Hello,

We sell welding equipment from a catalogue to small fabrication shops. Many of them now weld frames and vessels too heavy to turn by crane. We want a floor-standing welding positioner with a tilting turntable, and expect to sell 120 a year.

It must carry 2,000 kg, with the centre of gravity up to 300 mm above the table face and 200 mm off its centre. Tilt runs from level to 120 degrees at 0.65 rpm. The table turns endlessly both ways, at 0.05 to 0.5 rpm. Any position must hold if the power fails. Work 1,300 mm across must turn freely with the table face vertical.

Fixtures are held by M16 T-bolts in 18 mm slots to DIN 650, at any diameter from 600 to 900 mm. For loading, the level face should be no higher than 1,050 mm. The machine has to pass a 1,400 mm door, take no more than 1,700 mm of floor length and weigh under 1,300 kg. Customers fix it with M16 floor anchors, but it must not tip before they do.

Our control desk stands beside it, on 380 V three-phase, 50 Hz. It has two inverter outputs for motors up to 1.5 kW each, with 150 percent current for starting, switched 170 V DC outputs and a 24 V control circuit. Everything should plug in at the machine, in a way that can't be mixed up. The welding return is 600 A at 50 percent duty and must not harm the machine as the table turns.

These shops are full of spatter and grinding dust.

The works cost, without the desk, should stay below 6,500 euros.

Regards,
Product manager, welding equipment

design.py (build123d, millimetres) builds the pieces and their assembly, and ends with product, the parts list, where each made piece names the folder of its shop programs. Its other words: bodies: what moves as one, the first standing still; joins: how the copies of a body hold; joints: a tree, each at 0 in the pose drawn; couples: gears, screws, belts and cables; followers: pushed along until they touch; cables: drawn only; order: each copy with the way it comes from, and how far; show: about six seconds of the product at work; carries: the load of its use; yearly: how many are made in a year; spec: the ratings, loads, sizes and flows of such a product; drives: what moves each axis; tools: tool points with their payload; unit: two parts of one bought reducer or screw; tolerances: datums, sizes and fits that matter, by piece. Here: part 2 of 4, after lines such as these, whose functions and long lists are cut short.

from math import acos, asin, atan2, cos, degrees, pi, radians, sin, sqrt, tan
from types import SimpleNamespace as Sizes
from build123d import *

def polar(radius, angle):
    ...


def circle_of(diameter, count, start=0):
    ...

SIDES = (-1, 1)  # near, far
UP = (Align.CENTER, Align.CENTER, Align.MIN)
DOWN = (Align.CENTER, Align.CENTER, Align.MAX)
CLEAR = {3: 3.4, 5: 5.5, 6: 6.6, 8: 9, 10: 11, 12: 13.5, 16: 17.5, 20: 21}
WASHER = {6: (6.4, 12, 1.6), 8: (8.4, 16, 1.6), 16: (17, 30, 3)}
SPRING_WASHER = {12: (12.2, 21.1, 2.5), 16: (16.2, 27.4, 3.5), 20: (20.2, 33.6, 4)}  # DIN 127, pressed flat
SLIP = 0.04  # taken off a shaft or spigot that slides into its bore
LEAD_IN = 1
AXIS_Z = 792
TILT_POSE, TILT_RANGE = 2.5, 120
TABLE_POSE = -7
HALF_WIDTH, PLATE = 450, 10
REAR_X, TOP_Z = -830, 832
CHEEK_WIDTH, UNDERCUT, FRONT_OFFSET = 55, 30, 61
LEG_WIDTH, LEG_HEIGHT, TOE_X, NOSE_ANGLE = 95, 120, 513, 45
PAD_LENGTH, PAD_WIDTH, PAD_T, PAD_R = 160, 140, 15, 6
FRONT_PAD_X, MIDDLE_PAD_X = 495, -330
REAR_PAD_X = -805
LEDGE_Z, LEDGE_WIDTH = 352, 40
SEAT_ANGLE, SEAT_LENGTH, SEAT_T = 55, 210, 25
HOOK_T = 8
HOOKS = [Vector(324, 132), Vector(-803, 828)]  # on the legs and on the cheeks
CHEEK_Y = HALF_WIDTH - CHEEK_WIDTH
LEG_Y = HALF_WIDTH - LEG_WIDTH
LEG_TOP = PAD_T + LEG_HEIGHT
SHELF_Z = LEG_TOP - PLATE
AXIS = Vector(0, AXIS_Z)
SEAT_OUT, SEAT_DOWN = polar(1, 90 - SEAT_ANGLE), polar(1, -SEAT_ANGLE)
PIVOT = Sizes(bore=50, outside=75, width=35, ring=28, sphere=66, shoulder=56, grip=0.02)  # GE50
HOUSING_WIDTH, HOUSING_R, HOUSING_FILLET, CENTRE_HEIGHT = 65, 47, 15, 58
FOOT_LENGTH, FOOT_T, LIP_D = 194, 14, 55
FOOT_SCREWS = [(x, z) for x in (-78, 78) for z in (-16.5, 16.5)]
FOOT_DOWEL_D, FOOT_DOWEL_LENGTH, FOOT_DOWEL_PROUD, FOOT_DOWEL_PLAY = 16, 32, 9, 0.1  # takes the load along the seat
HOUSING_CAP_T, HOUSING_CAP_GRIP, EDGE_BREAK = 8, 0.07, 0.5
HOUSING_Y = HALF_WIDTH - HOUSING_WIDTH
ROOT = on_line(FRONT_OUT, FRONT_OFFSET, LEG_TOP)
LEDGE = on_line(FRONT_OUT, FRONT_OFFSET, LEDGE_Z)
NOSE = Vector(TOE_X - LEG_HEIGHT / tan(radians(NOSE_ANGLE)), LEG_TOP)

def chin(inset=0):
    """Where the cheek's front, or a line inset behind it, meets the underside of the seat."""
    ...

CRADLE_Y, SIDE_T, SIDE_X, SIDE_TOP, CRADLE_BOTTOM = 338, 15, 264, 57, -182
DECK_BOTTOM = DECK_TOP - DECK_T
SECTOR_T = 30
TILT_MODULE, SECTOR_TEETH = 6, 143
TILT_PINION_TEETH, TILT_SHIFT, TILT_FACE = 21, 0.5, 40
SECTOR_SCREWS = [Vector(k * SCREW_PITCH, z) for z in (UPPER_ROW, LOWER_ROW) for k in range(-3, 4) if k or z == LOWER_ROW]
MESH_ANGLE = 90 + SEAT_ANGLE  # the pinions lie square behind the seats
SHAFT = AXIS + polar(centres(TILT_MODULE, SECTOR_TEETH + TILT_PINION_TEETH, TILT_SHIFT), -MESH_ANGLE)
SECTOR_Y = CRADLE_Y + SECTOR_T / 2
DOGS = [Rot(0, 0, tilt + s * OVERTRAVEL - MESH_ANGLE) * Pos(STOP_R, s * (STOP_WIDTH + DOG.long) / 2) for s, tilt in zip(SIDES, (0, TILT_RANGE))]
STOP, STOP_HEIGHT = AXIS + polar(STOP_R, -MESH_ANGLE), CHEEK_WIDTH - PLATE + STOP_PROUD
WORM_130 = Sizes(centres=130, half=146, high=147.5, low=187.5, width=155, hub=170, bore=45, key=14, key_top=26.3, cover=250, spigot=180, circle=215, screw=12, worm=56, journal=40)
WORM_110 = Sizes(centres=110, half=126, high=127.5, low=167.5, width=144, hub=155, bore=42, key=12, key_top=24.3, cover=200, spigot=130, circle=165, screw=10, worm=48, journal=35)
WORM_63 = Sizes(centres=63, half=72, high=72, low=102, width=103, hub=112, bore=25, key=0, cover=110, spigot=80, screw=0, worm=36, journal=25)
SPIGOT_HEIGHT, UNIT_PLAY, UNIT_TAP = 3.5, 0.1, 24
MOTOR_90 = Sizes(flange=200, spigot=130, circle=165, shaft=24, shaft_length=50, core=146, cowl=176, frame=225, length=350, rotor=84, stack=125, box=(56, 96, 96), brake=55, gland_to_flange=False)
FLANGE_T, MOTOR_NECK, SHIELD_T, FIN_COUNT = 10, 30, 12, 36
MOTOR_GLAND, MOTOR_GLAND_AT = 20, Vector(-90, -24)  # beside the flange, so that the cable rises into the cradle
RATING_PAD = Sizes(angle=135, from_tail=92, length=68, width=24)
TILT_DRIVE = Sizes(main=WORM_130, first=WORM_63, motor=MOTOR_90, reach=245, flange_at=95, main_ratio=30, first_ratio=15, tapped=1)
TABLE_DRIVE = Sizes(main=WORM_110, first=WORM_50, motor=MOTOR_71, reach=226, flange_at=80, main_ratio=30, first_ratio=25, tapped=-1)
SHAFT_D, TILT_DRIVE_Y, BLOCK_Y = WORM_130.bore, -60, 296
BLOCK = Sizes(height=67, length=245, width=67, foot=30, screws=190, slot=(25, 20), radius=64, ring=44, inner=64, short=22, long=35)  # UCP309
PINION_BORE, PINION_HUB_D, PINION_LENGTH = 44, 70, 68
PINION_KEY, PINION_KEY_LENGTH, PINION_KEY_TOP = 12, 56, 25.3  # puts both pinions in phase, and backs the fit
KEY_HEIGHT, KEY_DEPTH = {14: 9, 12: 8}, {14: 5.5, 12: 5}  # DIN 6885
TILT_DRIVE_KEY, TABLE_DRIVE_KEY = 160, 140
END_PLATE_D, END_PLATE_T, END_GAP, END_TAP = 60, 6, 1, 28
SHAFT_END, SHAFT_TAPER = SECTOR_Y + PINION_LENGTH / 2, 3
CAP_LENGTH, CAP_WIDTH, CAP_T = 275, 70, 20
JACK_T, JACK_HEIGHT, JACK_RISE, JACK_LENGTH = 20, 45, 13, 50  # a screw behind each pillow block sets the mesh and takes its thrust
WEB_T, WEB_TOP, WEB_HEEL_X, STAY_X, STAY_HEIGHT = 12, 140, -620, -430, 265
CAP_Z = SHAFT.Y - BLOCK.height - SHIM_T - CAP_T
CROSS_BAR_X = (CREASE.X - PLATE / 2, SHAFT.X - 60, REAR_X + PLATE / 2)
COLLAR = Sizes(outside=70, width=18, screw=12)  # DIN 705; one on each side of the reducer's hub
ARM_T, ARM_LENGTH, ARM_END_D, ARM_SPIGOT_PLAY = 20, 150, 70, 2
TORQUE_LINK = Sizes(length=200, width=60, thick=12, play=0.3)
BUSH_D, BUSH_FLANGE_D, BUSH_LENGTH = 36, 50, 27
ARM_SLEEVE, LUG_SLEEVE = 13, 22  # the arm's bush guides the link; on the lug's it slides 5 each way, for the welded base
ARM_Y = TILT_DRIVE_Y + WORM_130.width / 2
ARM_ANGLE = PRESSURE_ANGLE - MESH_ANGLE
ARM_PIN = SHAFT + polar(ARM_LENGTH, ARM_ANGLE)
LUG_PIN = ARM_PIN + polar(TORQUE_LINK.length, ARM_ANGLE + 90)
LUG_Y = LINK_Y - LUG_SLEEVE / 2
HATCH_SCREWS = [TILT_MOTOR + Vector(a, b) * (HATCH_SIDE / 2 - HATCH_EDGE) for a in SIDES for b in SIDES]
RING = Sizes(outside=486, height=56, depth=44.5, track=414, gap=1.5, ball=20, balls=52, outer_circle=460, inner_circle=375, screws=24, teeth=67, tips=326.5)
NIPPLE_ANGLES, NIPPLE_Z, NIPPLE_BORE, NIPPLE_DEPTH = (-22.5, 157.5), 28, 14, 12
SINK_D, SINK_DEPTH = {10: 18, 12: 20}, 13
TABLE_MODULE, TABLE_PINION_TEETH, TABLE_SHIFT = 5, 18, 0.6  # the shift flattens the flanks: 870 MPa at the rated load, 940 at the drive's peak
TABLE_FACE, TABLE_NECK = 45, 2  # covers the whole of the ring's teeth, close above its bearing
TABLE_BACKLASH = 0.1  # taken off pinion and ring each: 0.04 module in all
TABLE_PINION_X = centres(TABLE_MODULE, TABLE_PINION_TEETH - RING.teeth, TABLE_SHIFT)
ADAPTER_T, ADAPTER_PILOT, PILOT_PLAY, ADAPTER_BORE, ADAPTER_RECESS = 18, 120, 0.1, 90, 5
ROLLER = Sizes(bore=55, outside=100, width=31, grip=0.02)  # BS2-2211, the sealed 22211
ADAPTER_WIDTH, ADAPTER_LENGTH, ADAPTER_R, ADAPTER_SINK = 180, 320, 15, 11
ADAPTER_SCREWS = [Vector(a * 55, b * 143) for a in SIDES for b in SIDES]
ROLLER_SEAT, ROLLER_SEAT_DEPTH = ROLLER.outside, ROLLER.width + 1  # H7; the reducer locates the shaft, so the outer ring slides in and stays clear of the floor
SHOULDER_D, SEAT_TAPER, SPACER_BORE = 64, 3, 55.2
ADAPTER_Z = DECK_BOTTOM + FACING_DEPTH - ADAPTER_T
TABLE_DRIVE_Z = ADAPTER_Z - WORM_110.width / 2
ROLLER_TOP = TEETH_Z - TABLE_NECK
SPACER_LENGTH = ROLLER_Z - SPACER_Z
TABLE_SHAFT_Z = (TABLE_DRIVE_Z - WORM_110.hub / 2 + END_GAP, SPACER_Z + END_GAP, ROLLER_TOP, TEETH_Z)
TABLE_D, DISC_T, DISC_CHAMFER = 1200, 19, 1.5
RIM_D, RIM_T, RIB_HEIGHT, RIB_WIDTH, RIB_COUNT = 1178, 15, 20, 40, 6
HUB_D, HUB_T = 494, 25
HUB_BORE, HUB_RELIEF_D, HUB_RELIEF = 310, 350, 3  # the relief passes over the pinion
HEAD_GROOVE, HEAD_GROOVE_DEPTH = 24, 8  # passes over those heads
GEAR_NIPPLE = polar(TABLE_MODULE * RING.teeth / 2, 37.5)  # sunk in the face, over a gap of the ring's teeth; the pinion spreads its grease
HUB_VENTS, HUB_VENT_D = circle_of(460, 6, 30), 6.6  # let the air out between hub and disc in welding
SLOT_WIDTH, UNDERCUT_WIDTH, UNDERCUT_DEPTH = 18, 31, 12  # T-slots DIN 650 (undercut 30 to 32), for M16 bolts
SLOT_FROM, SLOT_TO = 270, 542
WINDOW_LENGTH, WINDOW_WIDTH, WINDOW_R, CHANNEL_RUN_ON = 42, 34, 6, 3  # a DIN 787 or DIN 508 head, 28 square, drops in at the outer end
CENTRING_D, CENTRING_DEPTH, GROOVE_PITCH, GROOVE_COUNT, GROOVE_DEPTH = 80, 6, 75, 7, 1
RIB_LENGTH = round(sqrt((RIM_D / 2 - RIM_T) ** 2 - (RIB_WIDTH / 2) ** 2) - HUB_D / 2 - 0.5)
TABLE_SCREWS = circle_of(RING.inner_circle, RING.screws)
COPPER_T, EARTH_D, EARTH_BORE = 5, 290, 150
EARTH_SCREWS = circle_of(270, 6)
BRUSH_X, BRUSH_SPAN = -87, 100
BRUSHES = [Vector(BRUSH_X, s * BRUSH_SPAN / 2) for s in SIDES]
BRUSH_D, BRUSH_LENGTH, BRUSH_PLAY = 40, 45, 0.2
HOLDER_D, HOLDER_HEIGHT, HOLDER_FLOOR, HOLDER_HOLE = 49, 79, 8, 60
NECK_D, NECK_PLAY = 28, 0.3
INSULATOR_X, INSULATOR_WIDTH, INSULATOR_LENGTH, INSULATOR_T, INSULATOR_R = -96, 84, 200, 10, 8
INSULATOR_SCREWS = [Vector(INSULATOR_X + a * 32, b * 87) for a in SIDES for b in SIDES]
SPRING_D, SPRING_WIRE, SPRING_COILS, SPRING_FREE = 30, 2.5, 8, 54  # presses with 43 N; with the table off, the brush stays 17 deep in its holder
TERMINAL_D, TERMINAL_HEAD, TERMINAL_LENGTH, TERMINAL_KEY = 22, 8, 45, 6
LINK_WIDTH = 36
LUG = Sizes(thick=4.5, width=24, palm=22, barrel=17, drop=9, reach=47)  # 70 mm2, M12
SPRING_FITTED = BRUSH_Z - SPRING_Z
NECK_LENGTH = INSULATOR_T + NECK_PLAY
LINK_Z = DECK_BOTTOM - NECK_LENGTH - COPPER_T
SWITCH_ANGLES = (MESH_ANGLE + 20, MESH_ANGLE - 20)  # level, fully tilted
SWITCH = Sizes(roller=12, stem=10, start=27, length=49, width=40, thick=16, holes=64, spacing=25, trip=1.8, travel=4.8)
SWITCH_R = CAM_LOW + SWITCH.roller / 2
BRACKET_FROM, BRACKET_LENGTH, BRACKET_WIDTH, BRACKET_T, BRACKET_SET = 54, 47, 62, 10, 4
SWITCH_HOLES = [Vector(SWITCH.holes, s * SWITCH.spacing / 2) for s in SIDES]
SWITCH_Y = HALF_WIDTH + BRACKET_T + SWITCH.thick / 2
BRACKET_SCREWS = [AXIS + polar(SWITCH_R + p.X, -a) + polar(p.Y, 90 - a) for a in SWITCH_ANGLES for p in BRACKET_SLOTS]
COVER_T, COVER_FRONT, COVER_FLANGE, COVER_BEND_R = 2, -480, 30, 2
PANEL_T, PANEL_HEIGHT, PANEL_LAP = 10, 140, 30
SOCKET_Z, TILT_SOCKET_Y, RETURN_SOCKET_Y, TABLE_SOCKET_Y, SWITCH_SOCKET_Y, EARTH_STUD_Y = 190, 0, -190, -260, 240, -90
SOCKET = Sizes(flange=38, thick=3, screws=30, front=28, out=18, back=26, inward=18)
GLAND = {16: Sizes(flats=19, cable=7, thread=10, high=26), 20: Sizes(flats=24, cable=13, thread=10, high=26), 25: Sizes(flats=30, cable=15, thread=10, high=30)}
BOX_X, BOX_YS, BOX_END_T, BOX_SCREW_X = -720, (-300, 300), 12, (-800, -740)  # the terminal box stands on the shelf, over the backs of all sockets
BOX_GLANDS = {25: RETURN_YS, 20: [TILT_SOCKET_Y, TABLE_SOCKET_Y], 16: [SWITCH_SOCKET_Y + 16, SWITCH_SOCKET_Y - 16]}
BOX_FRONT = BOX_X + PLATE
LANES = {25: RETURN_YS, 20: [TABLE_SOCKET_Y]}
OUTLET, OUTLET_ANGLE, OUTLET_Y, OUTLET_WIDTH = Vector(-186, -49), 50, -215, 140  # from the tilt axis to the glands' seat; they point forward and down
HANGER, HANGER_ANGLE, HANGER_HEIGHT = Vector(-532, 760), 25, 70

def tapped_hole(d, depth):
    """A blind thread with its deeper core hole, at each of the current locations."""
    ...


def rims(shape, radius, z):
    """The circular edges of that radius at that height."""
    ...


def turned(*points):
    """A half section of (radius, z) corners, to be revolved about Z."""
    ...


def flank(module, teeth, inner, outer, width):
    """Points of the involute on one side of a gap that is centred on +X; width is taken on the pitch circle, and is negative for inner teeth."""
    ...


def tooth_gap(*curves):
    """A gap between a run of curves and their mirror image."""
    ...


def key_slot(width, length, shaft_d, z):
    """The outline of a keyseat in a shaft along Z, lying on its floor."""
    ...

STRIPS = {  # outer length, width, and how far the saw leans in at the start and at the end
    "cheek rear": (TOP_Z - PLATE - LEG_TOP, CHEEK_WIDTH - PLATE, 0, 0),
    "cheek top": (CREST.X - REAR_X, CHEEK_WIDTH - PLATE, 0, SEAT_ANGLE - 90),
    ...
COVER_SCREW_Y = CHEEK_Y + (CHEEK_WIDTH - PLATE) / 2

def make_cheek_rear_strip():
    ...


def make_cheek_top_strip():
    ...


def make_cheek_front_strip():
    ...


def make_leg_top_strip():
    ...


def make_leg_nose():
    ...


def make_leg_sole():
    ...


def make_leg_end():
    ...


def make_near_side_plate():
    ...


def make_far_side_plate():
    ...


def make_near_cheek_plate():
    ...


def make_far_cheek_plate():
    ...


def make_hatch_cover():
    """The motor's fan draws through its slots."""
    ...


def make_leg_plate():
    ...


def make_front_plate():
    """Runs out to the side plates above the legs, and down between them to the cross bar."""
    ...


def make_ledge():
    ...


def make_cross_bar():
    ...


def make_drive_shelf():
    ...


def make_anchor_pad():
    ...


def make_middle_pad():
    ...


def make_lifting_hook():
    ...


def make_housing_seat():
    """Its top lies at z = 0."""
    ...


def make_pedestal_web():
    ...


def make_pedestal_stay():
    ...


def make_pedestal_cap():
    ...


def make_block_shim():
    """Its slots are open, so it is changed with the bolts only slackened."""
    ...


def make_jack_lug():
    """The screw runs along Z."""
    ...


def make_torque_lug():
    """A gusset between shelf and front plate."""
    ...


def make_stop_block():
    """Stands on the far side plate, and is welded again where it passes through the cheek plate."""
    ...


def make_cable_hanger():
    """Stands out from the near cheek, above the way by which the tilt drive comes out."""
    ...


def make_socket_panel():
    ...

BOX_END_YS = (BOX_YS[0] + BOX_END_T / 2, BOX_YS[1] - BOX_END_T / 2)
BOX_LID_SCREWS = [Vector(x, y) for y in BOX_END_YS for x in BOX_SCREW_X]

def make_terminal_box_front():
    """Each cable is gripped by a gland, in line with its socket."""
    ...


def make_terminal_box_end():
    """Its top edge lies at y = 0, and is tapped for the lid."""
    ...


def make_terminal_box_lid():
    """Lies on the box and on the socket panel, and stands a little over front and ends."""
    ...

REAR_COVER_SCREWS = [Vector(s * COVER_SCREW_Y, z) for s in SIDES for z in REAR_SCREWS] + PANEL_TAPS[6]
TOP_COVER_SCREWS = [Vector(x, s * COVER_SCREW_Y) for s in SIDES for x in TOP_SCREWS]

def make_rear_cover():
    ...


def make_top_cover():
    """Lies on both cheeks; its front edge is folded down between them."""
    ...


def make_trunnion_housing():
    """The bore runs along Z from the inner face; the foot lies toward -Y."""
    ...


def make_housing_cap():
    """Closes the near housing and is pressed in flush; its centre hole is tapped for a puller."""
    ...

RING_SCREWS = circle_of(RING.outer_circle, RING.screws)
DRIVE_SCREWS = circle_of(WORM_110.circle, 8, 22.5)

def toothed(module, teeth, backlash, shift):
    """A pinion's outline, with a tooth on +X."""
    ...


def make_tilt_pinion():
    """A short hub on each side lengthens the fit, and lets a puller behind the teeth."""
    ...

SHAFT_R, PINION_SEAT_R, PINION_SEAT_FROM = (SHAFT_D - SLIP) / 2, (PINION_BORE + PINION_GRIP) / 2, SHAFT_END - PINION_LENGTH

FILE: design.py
SHAFT_HALF = [(SHAFT_R, PINION_SEAT_FROM - SHAFT_TAPER), (PINION_SEAT_R, PINION_SEAT_FROM), (PINION_SEAT_R, SHAFT_END)]
SHAFT_PROFILE = [(r, -z) for r, z in reversed(SHAFT_HALF)] + SHAFT_HALF
CROSS_SHAFT_KEYS = [(WORM_130.key, TILT_DRIVE_KEY, SHAFT_D, TILT_DRIVE_Y), *[(PINION_KEY, PINION_KEY_LENGTH, PINION_BORE, s * SECTOR_Y) for s in SIDES]]


def make_cross_shaft():
    """Reducer and bearings pass loosely over the pinions' seats, and a taper leads them onto the middle."""
    with BuildPart() as shaft:
        revolve(turned((0, -SHAFT_END), *SHAFT_PROFILE, (0, SHAFT_END)), Axis.Z)
        for seat in CROSS_SHAFT_KEYS:
            extrude(key_slot(*seat), SHAFT_D, mode=Mode.SUBTRACT)
    return shaft.part


def make_end_plate():
    with BuildPart() as plate:
        with BuildSketch():
            Circle(END_PLATE_D / 2)
            Circle(CLEAR[12] / 2, mode=Mode.SUBTRACT)
        extrude(amount=END_PLATE_T)
    return plate.part


ARM_SCREWS = circle_of(WORM_130.circle, 8, 22.5 - SEAT_ANGLE - ARM_ANGLE)


def make_torque_arm():
    """Its eye lies on +X."""
    big, small = WORM_130.cover / 2, ARM_END_D / 2
    lean = degrees(acos((big - small) / ARM_LENGTH))
    eye = Vector(ARM_LENGTH, 0)
    with BuildPart() as arm:
        with BuildSketch():
            with BuildLine():
                head = CenterArc((0, 0), big, lean, 360 - 2 * lean)
                tail = CenterArc(eye, small, -lean, 2 * lean)
                Line(head @ 1, tail @ 0)
                Line(tail @ 1, head @ 0)
            make_face()
            Circle((WORM_130.spigot + ARM_SPIGOT_PLAY) / 2, mode=Mode.SUBTRACT)
        extrude(amount=ARM_T)
        with Locations(eye):
            Hole(20 / 2)
        with Locations(*ARM_SCREWS):
            Hole(CLEAR[12] / 2)
    return arm.part


def make_torque_link():
    with BuildPart() as link:
        with BuildSketch():
            SlotCenterToCenter(TORQUE_LINK.length, TORQUE_LINK.width)
            with GridLocations(TORQUE_LINK.length, 0, 2, 1):
                Circle((BUSH_D + TORQUE_LINK.play) / 2, mode=Mode.SUBTRACT)
        extrude(amount=TORQUE_LINK.thick)
    return link.part


def link_bush(sleeve):
    """Its bolt clamps it alone, and leaves the link free under its flange."""
    with BuildPart() as bush:
        Cylinder(BUSH_D / 2, sleeve, align=UP)
        with Locations((0, 0, sleeve)):
            Cylinder(BUSH_FLANGE_D / 2, BUSH_LENGTH - sleeve, align=UP)
        chamfer(rims(bush, BUSH_D / 2, 0), EDGE_BREAK)
        Hole(CLEAR[20] / 2)
    return bush.part


def make_arm_bush():
    return link_bush(ARM_SLEEVE)


def make_lug_bush():
    return link_bush(LUG_SLEEVE)


# Rotation gearing

TABLE_SHAFT_DS = (WORM_110.bore - SLIP, ROLLER.bore + ROLLER.grip, SHOULDER_D)


def make_table_pinion_shaft():
    """From below: reducer seat, bearing seat, shoulder, and the pinion, which is cut on the shaft."""
    low, bearing, shoulder, teeth = TABLE_SHAFT_Z
    drive_r, bearing_r, shoulder_r = (d / 2 for d in TABLE_SHAFT_DS)
    with BuildPart() as shaft:
        extrude(toothed(TABLE_MODULE, TABLE_PINION_TEETH, TABLE_BACKLASH, TABLE_SHIFT).moved(Pos(0, 0, teeth)), TABLE_FACE, dir=(0, 0, 1))
        revolve(turned((0, low), (drive_r, low), (drive_r, bearing), (bearing_r, bearing + SEAT_TAPER), (bearing_r, shoulder), (shoulder_r, shoulder), (shoulder_r, teeth), (0, teeth)), Axis.Z)
        chamfer(rims(shaft, drive_r, low), LEAD_IN)
        extrude(key_slot(WORM_110.key, TABLE_DRIVE_KEY, WORM_110.bore, TABLE_DRIVE_Z), WORM_110.bore, mode=Mode.SUBTRACT)
        with Locations((0, 0, low)):
            tapped_hole(12, END_TAP)
    return shaft.part


def make_bearing_spacer():
    with BuildPart() as spacer:
        Cylinder(SHOULDER_D / 2, SPACER_LENGTH, align=UP)
        Hole(SPACER_BORE / 2)
    return spacer.part


ADAPTER_HEIGHT = ROLLER_TOP - ADAPTER_Z


def make_reducer_adapter():
    """Carries the reducer and the pinion's bearing; it is screwed up under the deck, so the whole drive comes out downward."""
    pilot = (ADAPTER_PILOT - PILOT_PLAY) / 2
    with BuildPart() as plate:
        with BuildSketch():
            RectangleRounded(ADAPTER_WIDTH, ADAPTER_LENGTH, ADAPTER_R)
        extrude(amount=ADAPTER_T)
        Cylinder(pilot, ADAPTER_HEIGHT, align=UP)
        Hole(ADAPTER_BORE / 2)
        Hole((WORM_110.spigot + SLIP) / 2, ADAPTER_RECESS)
        with Locations((0, 0, ADAPTER_HEIGHT)):
            Hole(ROLLER_SEAT / 2, ROLLER_SEAT_DEPTH)
        chamfer(rims(plate, pilot, ADAPTER_HEIGHT) + rims(plate, ROLLER_SEAT / 2, ADAPTER_HEIGHT) + rims(plate, (WORM_110.spigot + SLIP) / 2, 0), LEAD_IN)
        with Locations(*[p + Vector(0, 0, ADAPTER_T) for p in DRIVE_SCREWS]):
            CounterBoreHole(CLEAR[10] / 2, SINK_D[10] / 2, ADAPTER_SINK)
        with Locations(*ADAPTER_SCREWS):
            Hole(CLEAR[12] / 2)
    return plate.part


# Table

EARTH_TAP = 9


def slot_outline():
    with BuildSketch() as outline:
        with Locations(((SLOT_FROM + SLOT_TO) / 2, 0)):
            SlotCenterToCenter(SLOT_TO - SLOT_FROM, SLOT_WIDTH)
        with Locations((SLOT_TO, 0)):
            RectangleRounded(WINDOW_LENGTH, WINDOW_WIDTH, WINDOW_R)
    return outline.sketch


def make_table_disc():
    """Its face lies at z = 0."""
    with BuildPart() as disc:
        Cylinder(TABLE_D / 2, DISC_T, align=DOWN)
        chamfer(rims(disc, TABLE_D / 2, 0), DISC_CHAMFER)
        for k in range(1, GROOVE_COUNT + 1):
            r = k * GROOVE_PITCH
            revolve(turned((r - GROOVE_DEPTH, 0), (r, -GROOVE_DEPTH), (r + GROOVE_DEPTH, 0)), Axis.Z, mode=Mode.SUBTRACT)
        Hole(CENTRING_D / 2, CENTRING_DEPTH)
        with BuildSketch():
            with PolarLocations(0, RIB_COUNT):
                add(slot_outline())
        extrude(amount=-DISC_T, mode=Mode.SUBTRACT)
        with Locations(*TABLE_SCREWS):
            CounterBoreHole(CLEAR[12] / 2, SINK_D[12] / 2, SINK_DEPTH)
        with Locations(GEAR_NIPPLE):
            CounterBoreHole(6 / 2, SINK_D[12] / 2, SINK_DEPTH)
        with Locations(*[p - Vector(0, 0, DISC_T) for p in EARTH_SCREWS]):
            tapped_hole(5, EARTH_TAP)
    return disc.part


HUB_REGISTER = RING.track - RING.gap + 0.2


def make_table_hub():
    """The face that is welded to the disc lies at z = 0; the recess sits over the slewing ring."""
    with BuildPart() as hub:
        Cylinder(HUB_D / 2, HUB_T, align=UP)
        Hole(HUB_BORE / 2)
        with Locations((0, 0, HUB_T)):
            Hole(HUB_REGISTER / 2, HUB_T - RIB_HEIGHT)
            Hole(HUB_RELIEF_D / 2, HUB_T - RIB_HEIGHT + HUB_RELIEF)
        chamfer(rims(hub, HUB_REGISTER / 2, HUB_T), LEAD_IN)
        with BuildSketch(Plane.XY.offset(HUB_T)):
            Circle((RING.outer_circle + HEAD_GROOVE) / 2)
            Circle((RING.outer_circle - HEAD_GROOVE) / 2, mode=Mode.SUBTRACT)
        extrude(amount=-HEAD_GROOVE_DEPTH, mode=Mode.SUBTRACT)
        with Locations(*TABLE_SCREWS):
            Hole(CLEAR[12] / 2)
        with Locations(*HUB_VENTS, GEAR_NIPPLE):
            Hole(HUB_VENT_D / 2)
    return hub.part


CHANNEL_FROM, CHANNEL_TO = SLOT_FROM - UNDERCUT_WIDTH / 2 - HUB_D / 2, SLOT_TO + WINDOW_LENGTH / 2 + CHANNEL_RUN_ON - HUB_D / 2


def channel_outline():
    with BuildSketch() as outline:
        with Locations((CHANNEL_FROM, 0)):
            RectangleRounded(CHANNEL_TO - CHANNEL_FROM, UNDERCUT_WIDTH, WINDOW_R, align=(Align.MIN, Align.CENTER))
    return outline.sketch


def make_table_rib():
    """Its channel is the undercut of the T-slot above it."""
    with BuildPart() as rib:
        Box(RIB_LENGTH, RIB_WIDTH, RIB_HEIGHT, align=(Align.MIN, Align.CENTER, Align.MAX))
        extrude(channel_outline(), -UNDERCUT_DEPTH, mode=Mode.SUBTRACT)
    return rib.part


def make_table_rim():
    with BuildPart() as rim:
        Cylinder(RIM_D / 2, RIB_HEIGHT)
        Hole(RIM_D / 2 - RIM_T)
    return rim.part


# Welding return

EARTH_SINK = 11.2


def make_earth_ring():
    with BuildPart() as ring:
        with BuildSketch():
            Circle(EARTH_D / 2)
            Circle(EARTH_BORE / 2, mode=Mode.SUBTRACT)
        extrude(amount=COPPER_T)
        with Locations(*[p + Vector(0, 0, COPPER_T) for p in EARTH_SCREWS]):
            CounterSinkHole(CLEAR[5] / 2, EARTH_SINK / 2, counter_sink_angle=90)
    return ring.part


def make_brush_holder():
    """Its neck stands through the insulator, so the link is clamped metal on metal."""
    with BuildPart() as holder:
        Cylinder(HOLDER_D / 2, HOLDER_HEIGHT, align=UP)
        Cylinder((NECK_D - NECK_PLAY) / 2, NECK_LENGTH, align=DOWN)
        with Locations((0, 0, HOLDER_HEIGHT)):
            Hole((BRUSH_D + BRUSH_PLAY) / 2, HOLDER_HEIGHT - HOLDER_FLOOR)
        chamfer(rims(holder, (BRUSH_D + BRUSH_PLAY) / 2, HOLDER_HEIGHT) + rims(holder, (NECK_D - NECK_PLAY) / 2, -NECK_LENGTH), LEAD_IN)
        Hole(CLEAR[12] / 2)
    return holder.part


def make_brush_insulator():
    with BuildPart() as plate:
        with BuildSketch():
            with Locations((INSULATOR_X, 0)):
                RectangleRounded(INSULATOR_WIDTH, INSULATOR_LENGTH, INSULATOR_R)
        extrude(amount=-INSULATOR_T)
        with Locations(*BRUSHES):
            Hole(NECK_D / 2)
        with Locations(*INSULATOR_SCREWS):
            Hole(CLEAR[8] / 2)
    return plate.part


def make_brush_spring():
    with BuildPart() as spring:
        Cylinder(SPRING_D / 2, SPRING_FITTED, align=UP)
        Hole(SPRING_D / 2 - SPRING_WIRE)
    return spring.part


def make_brush_link():
    with BuildPart() as link:
        with BuildSketch():
            SlotCenterToCenter(BRUSH_SPAN, LINK_WIDTH, rotation=90)
            with GridLocations(0, BRUSH_SPAN, 1, 2):
                Circle(CLEAR[12] / 2, mode=Mode.SUBTRACT)
        extrude(amount=COPPER_T)
    return link.part


# Bought units

def worm_case(stage, neck_d, neck_to, flange_d, recess_d, quill_d, taps=()):
    """The output runs along Z; the worm runs along X below it, and is driven from +X."""
    worm_axis = Plane((0, -stage.centres, 0), z_dir=(1, 0, 0))
    body, rim = stage.width / 2 - 2, stage.centres / 10
    with BuildPart() as case:
        with BuildSketch() as frame:
            with Locations((0, (stage.high - stage.low) / 2)):
                Rectangle(2 * stage.half, stage.high + stage.low)
            chamfer(frame.vertices(), 1.5 * rim)
        extrude(amount=body, both=True)
        with BuildSketch(Plane.XY.offset(body - 1.5 * rim), Plane.XY.offset(-body)):
            with Locations((0, (stage.high - stage.low) / 2)):
                RectangleRounded(2 * (stage.half - rim), stage.high + stage.low - 2 * rim, 2 * rim)
            for angle in (45, 135):
                Rectangle(4 * stage.half, rim / 2, rotation=angle, mode=Mode.SUBTRACT)
        extrude(amount=1.5 * rim, mode=Mode.SUBTRACT)
        Cylinder(stage.cover / 2, stage.width)
        Cylinder((stage.spigot - SLIP) / 2, stage.width + 2 * SPIGOT_HEIGHT)
        with Locations(worm_axis):
            Cylinder(neck_d / 2, neck_to, align=UP)
            with Locations((0, 0, neck_to)):
                Cylinder(flange_d / 2, FLANGE_T, align=DOWN)
                Hole(recess_d / 2, SPIGOT_HEIGHT + 2)
            Cylinder(quill_d / 2 + UNIT_PLAY, neck_to, align=UP, mode=Mode.SUBTRACT)
            Hole(stage.journal / 2 + UNIT_PLAY, stage.half - 6)
            Hole(stage.worm / 2 + 4, 0.45 * stage.centres + UNIT_PLAY)
        Hole(stage.centres - stage.worm / 2 + 5, 0.2 * stage.centres + UNIT_PLAY)
        Hole(stage.bore / 2 + rim + UNIT_PLAY)
        if taps:
            with Locations(*taps):
                Hole(stage.screw / 2, UNIT_TAP)
    return case.part


def case_taps(drive):
    """The mouths of the threads in the face by which the reducer is held."""
    return [p + Vector(0, 0, drive.tapped * drive.main.width / 2) for p in circle_of(drive.main.circle, 8, 22.5)]


def main_case(drive):
    first = drive.first
    return worm_case(drive.main, first.spigot + 10, drive.reach - first.width / 2, first.cover, first.spigot, drive.main.journal, case_taps(drive))


def first_case(drive):
    motor = drive.motor
    return worm_case(drive.first, drive.first.width - 20, drive.flange_at, motor.flange, motor.spigot, motor.shaft + 8)


def worm_wheel(stage):
    with BuildPart() as wheel:
        Cylinder(stage.bore / 2 + stage.centres / 10, stage.hub)
        Cylinder(stage.centres - stage.worm / 2 - 0.5, 0.4 * stage.centres)
        Hole(stage.bore / 2)
        if stage.key:
            Box(stage.key_top, stage.key, stage.hub, align=(Align.MIN, Align.CENTER, Align.CENTER), mode=Mode.SUBTRACT)
    return wheel.part


def main_worm(drive):
    stage, first = drive.main, drive.first
    with BuildPart() as worm:
        Cylinder(stage.worm / 2, 0.9 * stage.centres)
        Cylinder(stage.journal / 2, 2 * (stage.half - 8))
        Cylinder(stage.journal / 2, drive.reach - first.hub / 2, align=UP)
        Cylinder(first.bore / 2, drive.reach + first.hub / 2, align=UP)
    return worm.part


def first_worm(drive):
    stage, motor = drive.first, drive.motor
    with BuildPart() as worm:
        Cylinder(stage.worm / 2, 0.9 * stage.centres)
        Cylinder(stage.journal / 2, 2 * (stage.half - 8))
        Cylinder(motor.shaft / 2 + 4, drive.flange_at - 6, align=UP)
        with Locations((0, 0, drive.flange_at)):
            Hole(motor.shaft / 2, motor.shaft_length + 1)
    return worm.part


def motor_gland(motor):
    """The mouth of the terminal box's gland, with Z along the cable as it leaves: toward the flange, or toward -Y."""
    out, wide, long = motor.box
    middle = Vector(-(motor.core + out) / 2, 0, MOTOR_NECK + 6 + long / 2)
    if motor.gland_to_flange:
        return Plane(MOTOR_GLAND_AT + Vector(0, 0, middle.Z - long / 2 - MOTOR_GLAND), z_dir=(0, 0, -1)).location
    return Plane(middle - Vector(0, wide / 2 + MOTOR_GLAND, 0), z_dir=(0, -1, 0)).location


def motor_frame(motor):
    """The flange lies on z = 0, the shaft points to -Z and the terminal box to -X."""
    core, tips, finned = motor.core / 2, motor.cowl / 2 + 2, motor.frame - MOTOR_NECK
    out, wide, long = motor.box
    outward = (Align.MIN, Align.CENTER, Align.MIN)
    with BuildPart() as frame:
        Cylinder((motor.spigot - SLIP) / 2, SPIGOT_HEIGHT, align=DOWN)
        Cylinder(motor.flange / 2, FLANGE_T, align=UP)
        Cylinder(core - 6, MOTOR_NECK, align=UP)
        with BuildSketch(Plane.XY.offset(FLANGE_T)):
            with PolarLocations(motor.circle / 2, 4, 45):
                RegularPolygon(motor.flange / 22, 6)
        extrude(amount=6)
        with BuildSketch(Plane.XY.offset(MOTOR_NECK)):
            Circle(core)
            with PolarLocations(core - 1, FIN_COUNT, 180 / FIN_COUNT):
                Rectangle(tips - core + 1, 2.5, align=(Align.MIN, Align.CENTER))
            with PolarLocations(core - 2, 4, 45):
                Rectangle(tips - core, 12, align=(Align.MIN, Align.CENTER))
        extrude(amount=finned)
        with Locations((0, 0, motor.frame)):
            Cylinder(core, SHIELD_T, align=UP)
            with PolarLocations(core - 2, 4, 45):
                Box(motor.cowl / 2 - core + 0.5, 10, SHIELD_T, align=outward)
        with Locations((0, 0, motor.frame - RATING_PAD.from_tail)), PolarLocations(core - 3, 1, RATING_PAD.angle):
            Box(tips - core + 4, RATING_PAD.width, RATING_PAD.length, align=outward)
        with Locations((-core + 12, 0, MOTOR_NECK + 6)):
            Box(out + 12, wide, long, align=(Align.MAX, Align.CENTER, Align.MIN))
        with Locations(motor_gland(motor)):
            Cylinder(GLAND[20].flats / 2, MOTOR_GLAND, align=DOWN)
            Hole(GLAND[20].cable / 2 + 0.2, MOTOR_GLAND)
        with Locations((0, 0, MOTOR_NECK + 4)):
            Cylinder(core - 5, finned - 4, align=UP, mode=Mode.SUBTRACT)
        Hole(motor.shaft / 2 + UNIT_PLAY)
    return frame.part


def motor_rating_plate(motor):
    with BuildPart() as plate:
        with BuildSketch(Plane(polar(motor.cowl / 2 + 3, RATING_PAD.angle) + Vector(0, 0, motor.frame - RATING_PAD.from_tail + RATING_PAD.length / 2), (0, 0, 1), polar(1, RATING_PAD.angle))):
            RectangleRounded(RATING_PAD.length - 10, RATING_PAD.width - 4, 2)
        extrude(amount=0.5)
    return plate.part


def motor_stator(motor):
    with BuildPart() as stator:
        with Locations((0, 0, (MOTOR_NECK + motor.frame) / 2)):
            Cylinder(motor.core / 2 - 5, motor.stack)
            Cylinder(motor.core / 2 - 9, motor.stack + 44)  # the winding heads
        Hole(motor.rotor / 2 + 0.3)
    return stator.part


def motor_rotor(motor):
    fan_z, fan = motor.frame + SHIELD_T + motor.brake + 6, motor.core / 2 - 4
    with BuildPart() as rotor:
        with Locations((0, 0, -motor.shaft_length)):
            Cylinder(motor.shaft / 2, motor.shaft_length + fan_z, align=UP)
        with Locations((0, 0, (MOTOR_NECK + 4 + motor.frame) / 2)):
            Cylinder(motor.shaft / 2 + 4, motor.frame - MOTOR_NECK - 4 - 2 * UNIT_PLAY)
        with Locations((0, 0, (MOTOR_NECK + motor.frame) / 2)):
            Cylinder(motor.rotor / 2, motor.stack)
        with Locations((0, 0, fan_z)):
            Cylinder(fan, 3, align=UP)
            Cylinder(motor.shaft, 24, align=UP)
            with PolarLocations(motor.shaft - 2, 7):
                Box(fan - motor.shaft, 2, 24, align=(Align.MIN, Align.CENTER, Align.MIN))
    return rotor.part


def motor_cowl(motor):
    r, wall, taper = motor.cowl / 2, 1.2, 14
    top, end = motor.frame, motor.length
    with BuildPart() as cowl:
        revolve(turned((r, top), (r, end - taper), (r - taper, end), (0, end), (0, end - wall), (r - taper - wall / 2, end - wall), (r - wall, end - taper - wall / 2), (r - wall, top)), Axis.Z)
        with BuildSketch(Plane.XY.offset(end)):
            with PolarLocations(0.45 * r, 16):
                SlotOverall(0.5 * r, 4)
        extrude(amount=-wall, mode=Mode.SUBTRACT)
        with Locations((0, 0, top + SHIELD_T)), PolarLocations(r - wall / 2, 3, 75):
            Cylinder(3, 3, rotation=(0, 90, 0), align=UP)  # screw heads
    return cowl.part


def motor_brake(motor):
    with BuildPart() as brake:
        with Locations((0, 0, motor.frame + SHIELD_T)):
            Cylinder(motor.core / 2 - 10, motor.brake, align=UP)
        Hole(motor.shaft / 2 + 1)
    return brake.part


BALL_Z = RING.height / 2
RACE_R = RING.ball / 2 + 0.1


def make_slewing_outer_ring():
    with BuildPart() as ring:
        Cylinder(RING.outside / 2, RING.depth, align=UP)
        Hole((RING.track + RING.gap) / 2)
        chamfer(rims(ring, RING.outside / 2, 0) + rims(ring, RING.outside / 2, RING.depth), 0.5)
        with Locations((0, 0, BALL_Z)):
            Torus(RING.track / 2, RACE_R, mode=Mode.SUBTRACT)
        with Locations(*RING_SCREWS):
            Hole(CLEAR[12] / 2)
        with Locations(*[Plane(polar(RING.outside / 2, a) + Vector(0, 0, NIPPLE_Z), z_dir=polar(1, a)) for a in NIPPLE_ANGLES]):
            Hole(NIPPLE_BORE / 2, NIPPLE_DEPTH)
    return ring.part


def make_slewing_inner_ring():
    pitch = TABLE_MODULE * RING.teeth / 2
    with BuildPart() as ring:
        with BuildSketch(Plane.XY.offset(RING.height)):
            Circle((RING.track - RING.gap) / 2)
            Circle(RING.tips / 2, mode=Mode.SUBTRACT)
            with PolarLocations(0, RING.teeth):
                add(tooth_gap(flank(TABLE_MODULE, RING.teeth, RING.tips / 2 - 0.5, pitch + 1.25 * TABLE_MODULE, -(pi * TABLE_MODULE / 2 + TABLE_BACKLASH))), mode=Mode.SUBTRACT)
        extrude(amount=-RING.depth)
        chamfer(rims(ring, (RING.track - RING.gap) / 2, RING.height), 0.5)
        with Locations((0, 0, BALL_Z)):
            Torus(RING.track / 2, RACE_R, mode=Mode.SUBTRACT)
        with Locations(*[p + Vector(0, 0, RING.height) for p in TABLE_SCREWS]):
            Hole(12 / 2, UNIT_TAP)
    return ring.part


def make_slewing_balls():
    with BuildPart() as balls:
        Cylinder(RING.track / 2 + 0.4, RING.ball / 2)
        Hole(RING.track / 2 - 0.4)
        with PolarLocations(RING.track / 2, RING.balls):
            Sphere(RING.ball / 2, rotation=(0, 90, 0))
    return balls.part


def make_slewing_seal():
    """Its lip presses on the inner ring."""
    inner = (RING.track - RING.gap) / 2 - 0.7
    with BuildPart() as seal:
        revolve(turned((inner + 3, 0), (inner + 12, 0), (inner + 12, 3), (inner, 5), (inner, 4)), Axis.Z)
    return seal.part


def make_grease_nipple():
    with BuildPart() as nipple:
        with BuildSketch():
            RegularPolygon(3.5, 6, major_radius=False)
        extrude(amount=3)
        revolve(turned((0, 3), (2.4, 3), (2.4, 6), (3.25, 8), (2, 10), (0, 10)), Axis.Z)
    return nipple.part


NIPPLE_THREAD = 5.5

def make_gear_nipple():
    with BuildPart() as nipple:
        add(make_grease_nipple())
        Cylinder(6 / 2, NIPPLE_THREAD, align=DOWN)
    return nipple.part


def make_pivot_outer():
    with BuildPart() as ring:
        Cylinder(PIVOT.outside / 2, PIVOT.ring)
        Sphere(PIVOT.sphere / 2 + UNIT_PLAY / 2, mode=Mode.SUBTRACT)
    return ring.part


def make_pivot_inner():
    with BuildPart() as ring:
        Sphere(PIVOT.sphere / 2)
        Cylinder(PIVOT.outside / 2, PIVOT.width, mode=Mode.INTERSECT)
        Hole(PIVOT.bore / 2)
    return ring.part


def make_pillow_block():
    """The shaft runs along Z; the sole lies toward -Y."""
    with BuildPart() as block:
        with BuildSketch():
            Circle(BLOCK.radius)
            Polygon((-BLOCK.radius - 4, -BLOCK.height), (BLOCK.radius + 4, -BLOCK.height), (BLOCK.radius - 2, 0), (2 - BLOCK.radius, 0), align=None)
        extrude(amount=BLOCK.ring / 2, both=True)
        with BuildSketch(Plane((0, -BLOCK.height, 0), (1, 0, 0), (0, 1, 0))):
            RectangleRounded(BLOCK.length, BLOCK.width, 12)
            with GridLocations(BLOCK.screws, 0, 2, 1):
                SlotOverall(*BLOCK.slot, mode=Mode.SUBTRACT)
        extrude(amount=BLOCK.foot)
        with Locations(Plane((0, BLOCK.radius - 1, 0), z_dir=(0, 1, 0))):
            Cylinder(3.5, 12, align=UP)  # grease nipple
        Hole(BLOCK.inner / 2 + UNIT_PLAY)
        Hole(BLOCK.inner / 2 + 9, 8 + UNIT_PLAY)
    return block.part


SET_SCREW = 10
SET_SCREWS = [Rot(0, 0, a) * Pos(SHAFT_R + SET_SCREW, 0, 7 - BLOCK.long) * Rot(0, 90, 0) for a in (30, 150)]


def make_pillow_block_insert():
    with BuildPart() as insert:
        Cylinder(BLOCK.inner / 2, BLOCK.short, align=UP)
        Cylinder(BLOCK.inner / 2, BLOCK.long, align=DOWN)
        Cylinder(BLOCK.inner / 2 + 9 - UNIT_PLAY, 16)
        Hole(SHAFT_D / 2)
        with Locations(*SET_SCREWS):
            Hole(10 / 2, SET_SCREW)
    return insert.part


COLLAR_SCREW = Pos(SHAFT_R + COLLAR.screw, 0, COLLAR.width / 2) * Rot(0, 90, 0)


def make_shaft_collar():
    with BuildPart() as collar:
        Cylinder(COLLAR.outside / 2, COLLAR.width, align=UP)
        Hole(SHAFT_D / 2)
        with Locations(COLLAR_SCREW):
            Hole(10 / 2, COLLAR.screw + 2)
    return collar.part


def make_roller_bearing_outer():
    r, w = ROLLER.outside / 2, ROLLER.width
    with BuildPart() as ring:
        revolve(turned((r, 0), (r, w), (r - 6, w), (r - 4, w / 2), (r - 6, 0)), Axis.Z)
    return ring.part


def make_roller_bearing_inner():
    r, w, track = ROLLER.bore / 2, ROLLER.width, ROLLER.outside / 2 - UNIT_PLAY
    with BuildPart() as ring:
        revolve(turned((r, 0), (r + 5, 0), (r + 5, 2), (track - 5.7, 2), (track - 4, w / 2), (track - 5.7, w - 2), (r + 5, w - 2), (r + 5, w), (r, w)), Axis.Z)
    return ring.part


def make_limit_switch():
    """The roller's centre is the origin when released; the body lies toward +X."""
    with BuildPart() as body:
        with BuildSketch():
            with Locations((SWITCH.start, 0)):
                RectangleRounded(SWITCH.length, SWITCH.width, 3, align=(Align.MIN, Align.CENTER))
            with Locations(*SWITCH_HOLES):
                Circle(CLEAR[5] / 2, mode=Mode.SUBTRACT)
        extrude(amount=SWITCH.thick / 2, both=True)
        with Locations(Plane((SWITCH.start, 0, 0), z_dir=(1, 0, 0))):
            Cylinder(7, 10, align=DOWN)
            Hole(SWITCH.stem / 2 + 0.05, 11)
            with Locations((0, 0, 8)):
                Cylinder(6.5, 3 + SWITCH.travel, align=UP, mode=Mode.SUBTRACT)
    return body.part


def make_switch_plunger():
    with BuildPart() as plunger:
        Cylinder(SWITCH.roller / 2, 5)
        with Locations(Plane.YZ):
            Cylinder(SWITCH.stem / 2, SWITCH.start + 8, align=UP)
            with Locations((0, 0, SWITCH.start + 8)):
                Cylinder(6.3, 3, align=UP)
    return plunger.part


def make_earth_brush():
    with BuildPart() as brush:
        Cylinder(BRUSH_D / 2, BRUSH_LENGTH, align=UP)
        chamfer(brush.edges().filter_by(GeomType.CIRCLE), LEAD_IN)
    return brush.part


def make_brush_terminal():
    """The pigtail's end, which passes through the spring. A key in the stud's tip holds it while its nut is tightened."""
    with BuildPart() as terminal:
        Cylinder(TERMINAL_D / 2, TERMINAL_HEAD, align=UP)
        Cylinder(12 / 2, TERMINAL_LENGTH, align=DOWN)
        with BuildSketch(Plane.XY.offset(-TERMINAL_LENGTH)):
            RegularPolygon(TERMINAL_KEY / 2, 6, major_radius=False)
        extrude(amount=TERMINAL_KEY, mode=Mode.SUBTRACT)
    return terminal.part


def make_cable_lug():
    """The palm lies under z = 0, and the barrel points to -X."""
    with BuildPart() as lug:
        with BuildSketch():
            with Locations((-LUG.palm / 2, 0)):
                SlotCenterToCenter(LUG.palm, LUG.width)
            Circle(13 / 2, mode=Mode.SUBTRACT)
        extrude(amount=-LUG.thick)
        with Locations(Plane((-LUG.palm, 0, -LUG.drop), z_dir=(-1, 0, 0))):
            Cylinder(LUG.barrel / 2, LUG.reach - LUG.palm, align=UP)
    return lug.part


def make_earth_tag():
    with BuildPart() as tag:
        with BuildSketch():
            Circle(8)
            Rectangle(22, 6, align=(Align.MIN, Align.CENTER))
            Circle(8.4 / 2, mode=Mode.SUBTRACT)
        extrude(amount=1)
        with Locations((14, 0, 0)):
            Box(10, 6, 6, align=(Align.MIN, Align.CENTER, Align.MIN))
    return tag.part


def gland(d):
    size = GLAND[d]
    with BuildPart() as body:
        Cylinder(d / 2, size.thread, align=DOWN)
        with BuildSketch():
            RegularPolygon(size.flats / 2, 6, major_radius=False)
        extrude(amount=5)
        Cylinder(size.flats / 2 - 0.5, size.high, align=UP)
        chamfer(rims(body, size.flats / 2 - 0.5, size.high), 3)
        Hole(size.cable / 2 + 0.2)
    return body.part


def panel_socket(poles):
    """The flange lies on z = 0; the plug comes from +Z, and a key sets its way round."""
    with BuildPart() as socket:
        with BuildSketch():
            RectangleRounded(SOCKET.flange, SOCKET.flange, 4)
            with GridLocations(SOCKET.screws, SOCKET.screws, 2, 2):
                Circle(CLEAR[3] / 2, mode=Mode.SUBTRACT)
        extrude(amount=SOCKET.thick)
        Cylinder(SOCKET.front / 2, SOCKET.out, align=UP)
        Cylinder(SOCKET.back / 2, SOCKET.inward, align=DOWN)
        with BuildSketch(Plane.XY.offset(SOCKET.out)):
            Circle(SOCKET.front / 2 - 2)
            with Locations((0, SOCKET.front / 2 - 2)):
                Rectangle(3, 4, mode=Mode.SUBTRACT)
            with PolarLocations(7, poles):
                Circle(1.25, mode=Mode.SUBTRACT)
        extrude(amount=-12, mode=Mode.SUBTRACT)
    return socket.part


RETURN_SOCKET_LENGTH = 30


def make_return_socket():
    with BuildPart() as socket:
        Cylinder(23, 22, align=UP)
        Cylinder(32 / 2, RETURN_SOCKET_LENGTH, align=DOWN)
        with Locations((0, 0, 22)):
            Hole(13 / 2, 20)
            Box(3, 9, 20, align=(Align.CENTER, Align.MIN, Align.MAX), mode=Mode.SUBTRACT)
    return socket.part


# Standard parts

def cap_screw(d, length):
    head, key = {3: (5.5, 2.5), 5: (8.5, 4), 6: (10, 5), 8: (13, 6), 10: (16, 8), 12: (18, 10), 16: (24, 14)}[d]
    with BuildPart() as screw:
        Cylinder(d / 2, length, align=DOWN)
        Cylinder(head / 2, d, align=UP)
        chamfer(rims(screw, head / 2, d), 0.08 * d)
        with BuildSketch(Plane.XY.offset(d)):
            RegularPolygon(key / 2, 6, major_radius=False)
        extrude(amount=-0.55 * d, mode=Mode.SUBTRACT)
    return screw.part


def hex_bolt(d, length):
    flats, head = {8: (13, 5.3), 12: (18, 7.5), 16: (24, 10), 20: (30, 12.5)}[d]
    with BuildPart() as bolt:
        with BuildSketch():
            RegularPolygon(flats / 2, 6, major_radius=False)
        extrude(amount=head)
        Cylinder(d / 2, length, align=DOWN)
    return bolt.part


def button_screw(length):
    with BuildPart() as screw:
        revolve(turned((0, -length), (3, -length), (3, 0), (5.25, 0), (5.25, 0.5), (4.75, 1.3), (3.6, 2.5), (2.4, 3.3), (0, 3.3)), Axis.Z)
        with BuildSketch(Plane.XY.offset(3.3)):
            RegularPolygon(2, 6, major_radius=False)
        extrude(amount=-2.2, mode=Mode.SUBTRACT)
    return screw.part


def countersunk_screw(length):
    with BuildPart() as screw:
        revolve(turned((0, -length), (2.5, -length), (2.5, 2.5 - EARTH_SINK / 2), (EARTH_SINK / 2, 0), (0, 0)), Axis.Z)
        with BuildSketch():
            RegularPolygon(1.5, 6, major_radius=False)
        extrude(amount=-2, mode=Mode.SUBTRACT)
    return screw.part


def set_screw(d, length):
    with BuildPart() as screw:
        Cylinder(d / 2, length, align=DOWN)
        chamfer(rims(screw, d / 2, -length), d / 8)
        with BuildSketch():
            RegularPolygon(d / 4, 6, major_radius=False)
        extrude(amount=-length / 2, mode=Mode.SUBTRACT)
    return screw.part


def nut(d, flats, height):
    with BuildPart() as body:
        with BuildSketch():
            RegularPolygon(flats / 2, 6, major_radius=False)
            Circle(d / 2, mode=Mode.SUBTRACT)
        extrude(amount=height)
    return body.part


def washer(d, sizes=WASHER):
    bore, outside, thick = sizes[d]
    with BuildPart() as ring:
        Cylinder(outside / 2, thick, align=UP)
        Hole(bore / 2)
    return ring.part


def dowel(d, length):
    with BuildPart() as pin:
        Cylinder(d / 2, length, align=UP)
        chamfer(pin.edges().filter_by(GeomType.CIRCLE), d / 10)
    return pin.part


def key(width, length):
    with BuildPart() as bar:
        with BuildSketch():
            SlotOverall(length, width)
        extrude(amount=KEY_HEIGHT[width])
    return bar.part


# Places

def upright(y, thick=0):
    """A plate drawn in the side view, centred on y."""
    return Pos(0, y + thick / 2, 0) * Rot(90, 0, 0)


def across(x, thick=0):
    """A plate drawn in the front view, centred on x."""
    return Plane((x - thick / 2, 0, 0), (0, 1, 0), (1, 0, 0)).location


def facing(point, y, side):
    """At a point of the side view, with Z pointing out of the machine's near or far side."""
    return Plane((point.X, y, point.Y), (1, 0, 0), (0, side, 0)).location


def standing_out(x, side, y, z, thick):
    """A plate drawn in the front view, with X pointing out of that side."""
    return Plane((x - side * thick / 2, side * y, z), (0, side, 0), (side, 0, 0)).location


def along(point, angle, y):
    return upright(y) * Pos(point) * Rot(0, 0, angle)


def lift(z):
    return Pos(0, 0, z)


FLIP = Rot(180, 0, 0)
CRADLE = lift(AXIS_Z) * Rot(0, TILT_POSE, 0)
TABLE = CRADLE * Rot(0, 0, TABLE_POSE)
CHEEK_MID, LEG_MID = COVER_SCREW_Y, HALF_WIDTH - LEG_WIDTH / 2
SLOPE = Rot(0, UNDERCUT, 0)
HOUSINGS = [Plane((0, s * HOUSING_Y, AXIS_Z), (-s * SEAT_DOWN.X, 0, -s * SEAT_DOWN.Y), (0, s, 0)).location for s in SIDES]
SEATS = [h * Pos(0, -CENTRE_HEIGHT, HOUSING_WIDTH / 2) * Rot(-90, 0, 0) for h in HOUSINGS]
PIVOTS = [h * lift(HOUSING_WIDTH / 2) for h in HOUSINGS]
SHAFT_AT = Pos(SHAFT.X, 0, SHAFT.Y)
CROSS_SHAFT = SHAFT_AT * Rot(0, MESH_ANGLE - 180 + (MESH_ANGLE - TILT_POSE) * SECTOR_TEETH / TILT_PINION_TEETH, 0) * Rot(-90, 0, 0)
BLOCKS = [Plane((SHAFT.X, s * BLOCK_Y, SHAFT.Y), (-s, 0, 0), (0, s, 0)).location for s in SIDES]
INSERT_SCREWS = [block * screw for block in BLOCKS for screw in SET_SCREWS]
BLOCK_BOLTS = [Pos(SHAFT.X + a * BLOCK.screws / 2, s * BLOCK_Y, SHAFT.Y - BLOCK.height + BLOCK.foot) for s in SIDES for a in SIDES]
TABLE_SHAFT = CRADLE * Pos(TABLE_PINION_X, 0, 0) * Rot(0, 0, TABLE_POSE * RING.teeth / TABLE_PINION_TEETH)
END_PLATE = TABLE_SHAFT * lift(TABLE_SHAFT_Z[0] - END_GAP) * FLIP
JACKS = [Plane((SHAFT.X - CAP_LENGTH / 2, s * BLOCK_Y, CAP_Z + CAP_T + JACK_RISE), (0, 0, 1), (-1, 0, 0)).location for s in SIDES]
ADAPTER = CRADLE * Pos(TABLE_PINION_X, 0, ADAPTER_Z)
ADAPTER_FACES = [ADAPTER * Pos(p) * FLIP for p in ADAPTER_SCREWS]
INSULATOR_FACES = [CRADLE * Pos(p) * lift(DECK_BOTTOM - INSULATOR_T) * FLIP for p in INSULATOR_SCREWS]
SECTOR_FACES = [CRADLE * facing(p, s * (CRADLE_Y + SECTOR_T), s) for s in SIDES for p in SECTOR_SCREWS]
FOOT_FACES = [seat * Pos(x, y, FOOT_T) for seat in SEATS for x, y in FOOT_SCREWS]
SWITCHES = [along(AXIS + polar(SWITCH_R, -a), -a, SWITCH_Y) for a in SWITCH_ANGLES]
BRACKET_FACES = [facing(p, HALF_WIDTH + BRACKET_T, 1) for p in BRACKET_SCREWS]
REAR = across(REAR_X)
OUTWARD = Rot(0, 180, 0)
BRUSH_PLACES = [CRADLE * Pos(p) for p in BRUSHES]
BRUSH_FACES = [p * lift(LINK_Z - LUG.thick) * FLIP for p in BRUSH_PLACES]
OUTLET_FACE, HANGER_FACE = (body * Pos(p.X, 0, p.Y) * Rot(0, angle, 0) * across(0) for body, p, angle in ((CRADLE, OUTLET, OUTLET_ANGLE), (Pos(), HANGER, HANGER_ANGLE)))
LOOP_GLANDS = {d: [face * Pos(y, 0) for face in (OUTLET_FACE, HANGER_FACE) for y in ys] for d, ys in LANES.items()}
BOX_FACES = {d: [across(BOX_FRONT) * Pos(y, SOCKET_Z) for y in ys] for d, ys in BOX_GLANDS.items()}
EARTH_STUD = REAR * Pos(EARTH_STUD_Y, SOCKET_Z, PANEL_T) * Rot(0, 0, -90)
DOG_PLACES = [CRADLE * upright(CRADLE_Y + SECTOR_T) * dog * FLIP for dog in DOGS]
COLLARS = [CROSS_SHAFT * lift(TILT_DRIVE_Y + s * (WORM_130.hub + COLLAR.width) / 2 - COLLAR.width / 2) * Rot(0, 0, 180) for s in SIDES]
BUSHES = [facing(ARM_PIN, ARM_Y + ARM_T, 1), facing(LUG_PIN, LUG_Y, 1)]


def drive_places(drive, main):
    """The places of a gearmotor's stages, worms and motor, from that of its output."""
    first = main * Plane((drive.reach, -drive.main.centres, 0), (0, 0, 1), (-1, 0, 0)).location
    motor = main * Pos(drive.reach, -drive.main.centres - drive.first.centres, drive.flange_at)
    return Sizes(main=main, worm=main * Pos(0, -drive.main.centres, 0) * Rot(0, 90, 0), first=first, first_worm=motor * lift(-drive.flange_at), motor=motor)


TILT_AT = drive_places(TILT_DRIVE, Plane((SHAFT.X, TILT_DRIVE_Y, SHAFT.Y), (-SEAT_DOWN.X, 0, -SEAT_DOWN.Y), (0, 1, 0)).location)
TABLE_AT = drive_places(TABLE_DRIVE, CRADLE * Plane((TABLE_PINION_X, 0, TABLE_DRIVE_Z), (0, 1, 0), (0, 0, -1)).location)
ARM_FACES = [TILT_AT.main * Pos(p) * lift(ARM_T) for p in case_taps(TILT_DRIVE)]


def keyed(shaft, shaft_d, width, z):
    return shaft * Plane((shaft_d / 2 - KEY_DEPTH[width], 0, z), (0, 0, 1), (1, 0, 0)).location


def copies(piece, places):
    return [place * piece for place in places]


def pair(piece, place):
    return [place(s) * piece for s in SIDES]


if __name__ == "__main__":
    assembly = Compound(children=[
        upright(PLATE / 2 - HALF_WIDTH, PLATE) * make_near_side_plate(),  # Near side plate-1
        upright(HALF_WIDTH - PLATE / 2, PLATE) * make_far_side_plate(),  # Far side plate-1
        upright(-CHEEK_Y - PLATE / 2, PLATE) * make_near_cheek_plate(),  # Near cheek plate-1
        upright(CHEEK_Y + PLATE / 2, PLATE) * make_far_cheek_plate(),  # Far cheek plate-1
        *pair(make_leg_plate(), lambda s: upright(s * (LEG_Y + PLATE / 2), PLATE)),  # Leg plate
        *pair(make_cheek_rear_strip(), lambda s: along((REAR_X, LEG_TOP), 90, s * CHEEK_MID)),  # Cheek rear strip
        *pair(make_cheek_top_strip(), lambda s: along((REAR_X, TOP_Z), 0, s * CHEEK_MID)),  # Cheek top strip
        *pair(make_cheek_front_strip(), lambda s: along(chin(), -90 - UNDERCUT, s * CHEEK_MID)),  # Cheek front strip
        *pair(make_leg_top_strip(), lambda s: along((REAR_X, LEG_TOP), 0, s * LEG_MID)),  # Leg top strip
        *pair(make_leg_nose(), lambda s: along(NOSE, -NOSE_ANGLE, s * LEG_MID)),  # Leg nose
        *pair(make_leg_sole(), lambda s: along((REAR_X + STRIPS["leg sole"][0], PAD_T), 180, s * LEG_MID)),  # Leg sole
        *pair(make_leg_end(), lambda s: along((REAR_X, PAD_T + PLATE), 90, s * LEG_MID)),  # Leg end
        Pos(ROOT.X, 0, ROOT.Y) * SLOPE * across(-PLATE) * make_front_plate(),  # Front plate-1
        Pos(LEDGE.X, 0, LEDGE.Y) * SLOPE * across(-PLATE - LEDGE_WIDTH / 2) * Pos(0, -PLATE / 2) * make_ledge(),  # Ledge-1
        *copies(make_cross_bar(), [Pos(x, 0, (PAD_T + SHELF_Z) / 2) * Rot(0, 0, 90) for x in CROSS_BAR_X]),  # Cross bar
        lift(SHELF_Z) * make_drive_shelf(),  # Drive shelf-1
        *copies(make_anchor_pad(), [Pos(x, s * LEG_MID) * Rot(0, 0, turn) for x, turn in ((FRONT_PAD_X, 0), (REAR_PAD_X, 180)) for s in SIDES]),  # Anchor pad
        *pair(make_middle_pad(), lambda s: Pos(MIDDLE_PAD_X, s * LEG_MID)),  # Middle pad
        *copies(make_lifting_hook(), [standing_out(p.X, s, HALF_WIDTH, p.Y, HOOK_T) for p in HOOKS for s in SIDES]),  # Lifting hook
        *copies(make_housing_seat(), SEATS),  # Housing seat
        *pair(make_pedestal_web(), lambda s: upright(s * BLOCK_Y, WEB_T)),  # Pedestal web
        *pair(make_pedestal_stay(), lambda s: standing_out(STAY_X, s, BLOCK_Y + WEB_T / 2, LEG_TOP, PLATE)),  # Pedestal stay
        *pair(make_pedestal_cap(), lambda s: Pos(SHAFT.X, s * BLOCK_Y, CAP_Z + CAP_T)),  # Pedestal cap
        *copies(make_jack_lug(), JACKS),  # Jack lug
        *copies(hex_bolt(12, JACK_LENGTH), [p * lift(JACK_LENGTH - (CAP_LENGTH - BLOCK.length) / 2) for p in JACKS]),  # Jack screw
        *copies(nut(12, 18, 10.8), [p * lift(JACK_T) for p in JACKS]),  # Jack lock nut
        upright(LUG_Y) * make_torque_lug(),  # Torque lug-1
        along(STOP, -MESH_ANGLE, HALF_WIDTH - PLATE) * make_stop_block(),  # Stop block-1
        HANGER_FACE * lift(-PLATE) * make_cable_hanger(),  # Cable hanger-1
        REAR * make_socket_panel(),  # Socket panel-1
        across(BOX_X) * make_terminal_box_front(),  # Terminal box front-1
        *copies(make_terminal_box_end(), [lift(LEG_TOP + PANEL_HEIGHT) * upright(y, BOX_END_T) for y in BOX_END_YS]),  # Terminal box end
        lift(LEG_TOP + PANEL_HEIGHT) * make_terminal_box_lid(),  # Terminal box lid-1
        *copies(button_screw(12), [Pos(p) * lift(LEG_TOP + PANEL_HEIGHT + COVER_T) for p in BOX_LID_SCREWS]),  # Box lid screw
        upright(HALF_WIDTH + COVER_T) * make_hatch_cover(),  # Hatch cover-1
        *copies(button_screw(10), [facing(p, HALF_WIDTH + COVER_T, 1) for p in HATCH_SCREWS]),  # Hatch screw
        REAR * lift(-COVER_T) * make_rear_cover(),  # Rear cover-1
        lift(TOP_Z) * make_top_cover(),  # Top cover-1
        *copies(button_screw(10), [REAR * Pos(p) * lift(-COVER_T) * FLIP for p in REAR_COVER_SCREWS]),  # Rear cover screw
        *copies(button_screw(10), [Pos(p) * lift(TOP_Z + COVER_T) for p in TOP_COVER_SCREWS]),  # Top cover screw
        *copies(make_trunnion_housing(), HOUSINGS),  # Trunnion housing
        *copies(make_pivot_outer(), PIVOTS),  # Trunnion bearing outer ring
        *copies(make_pivot_inner(), PIVOTS),  # Trunnion bearing inner ring
        HOUSINGS[0] * lift(HOUSING_WIDTH) * make_housing_cap(),  # Housing cap-1
        *copies(dowel(FOOT_DOWEL_D, FOOT_DOWEL_LENGTH), [seat * lift(FOOT_DOWEL_PROUD - FOOT_DOWEL_LENGTH) for seat in SEATS]),  # Housing dowel
        *copies(washer(16, SPRING_WASHER), FOOT_FACES),  # Housing washer
        *copies(cap_screw(16, 40), [p * lift(SPRING_WASHER[16][2]) for p in FOOT_FACES]),  # Housing screw
        CROSS_SHAFT * make_cross_shaft(),  # Cross shaft-1
        *pair(make_tilt_pinion(), lambda s: CROSS_SHAFT * lift(s * SECTOR_Y)),  # Tilt pinion
        *pair(key(PINION_KEY, PINION_KEY_LENGTH), lambda s: keyed(CROSS_SHAFT, PINION_BORE, PINION_KEY, s * SECTOR_Y)),  # Tilt pinion key
        keyed(CROSS_SHAFT, SHAFT_D, WORM_130.key, TILT_DRIVE_Y) * key(WORM_130.key, TILT_DRIVE_KEY),  # Tilt drive key-1
        *pair(make_block_shim(), lambda s: Pos(SHAFT.X, s * BLOCK_Y, CAP_Z + CAP_T) * Rot(0, 0, 90 - 90 * s)),  # Block shim
        *copies(make_pillow_block(), BLOCKS),  # Pillow block
        *copies(make_pillow_block_insert(), BLOCKS),  # Pillow block insert
        *copies(set_screw(10, SET_SCREW), INSERT_SCREWS),  # Insert set screw
        *copies(washer(16), BLOCK_BOLTS),  # Pillow block washer
        *copies(hex_bolt(16, 55), [p * lift(WASHER[16][2]) for p in BLOCK_BOLTS]),  # Pillow block bolt
        TILT_AT.main * main_case(TILT_DRIVE),  # Tilt reducer case-1
        CROSS_SHAFT * lift(TILT_DRIVE_Y) * worm_wheel(WORM_130),  # Tilt reducer wheel-1
        TILT_AT.worm * main_worm(TILT_DRIVE),  # Tilt reducer worm-1
        TILT_AT.first * first_case(TILT_DRIVE),  # Tilt first stage case-1
        TILT_AT.first * worm_wheel(WORM_63),  # Tilt first stage wheel-1
        TILT_AT.first_worm * first_worm(TILT_DRIVE),  # Tilt first stage worm-1
        TILT_AT.motor * motor_frame(MOTOR_90),  # Tilt motor frame-1
        TILT_AT.motor * motor_stator(MOTOR_90),  # Tilt motor stator-1
        TILT_AT.motor * motor_rotor(MOTOR_90),  # Tilt motor rotor-1
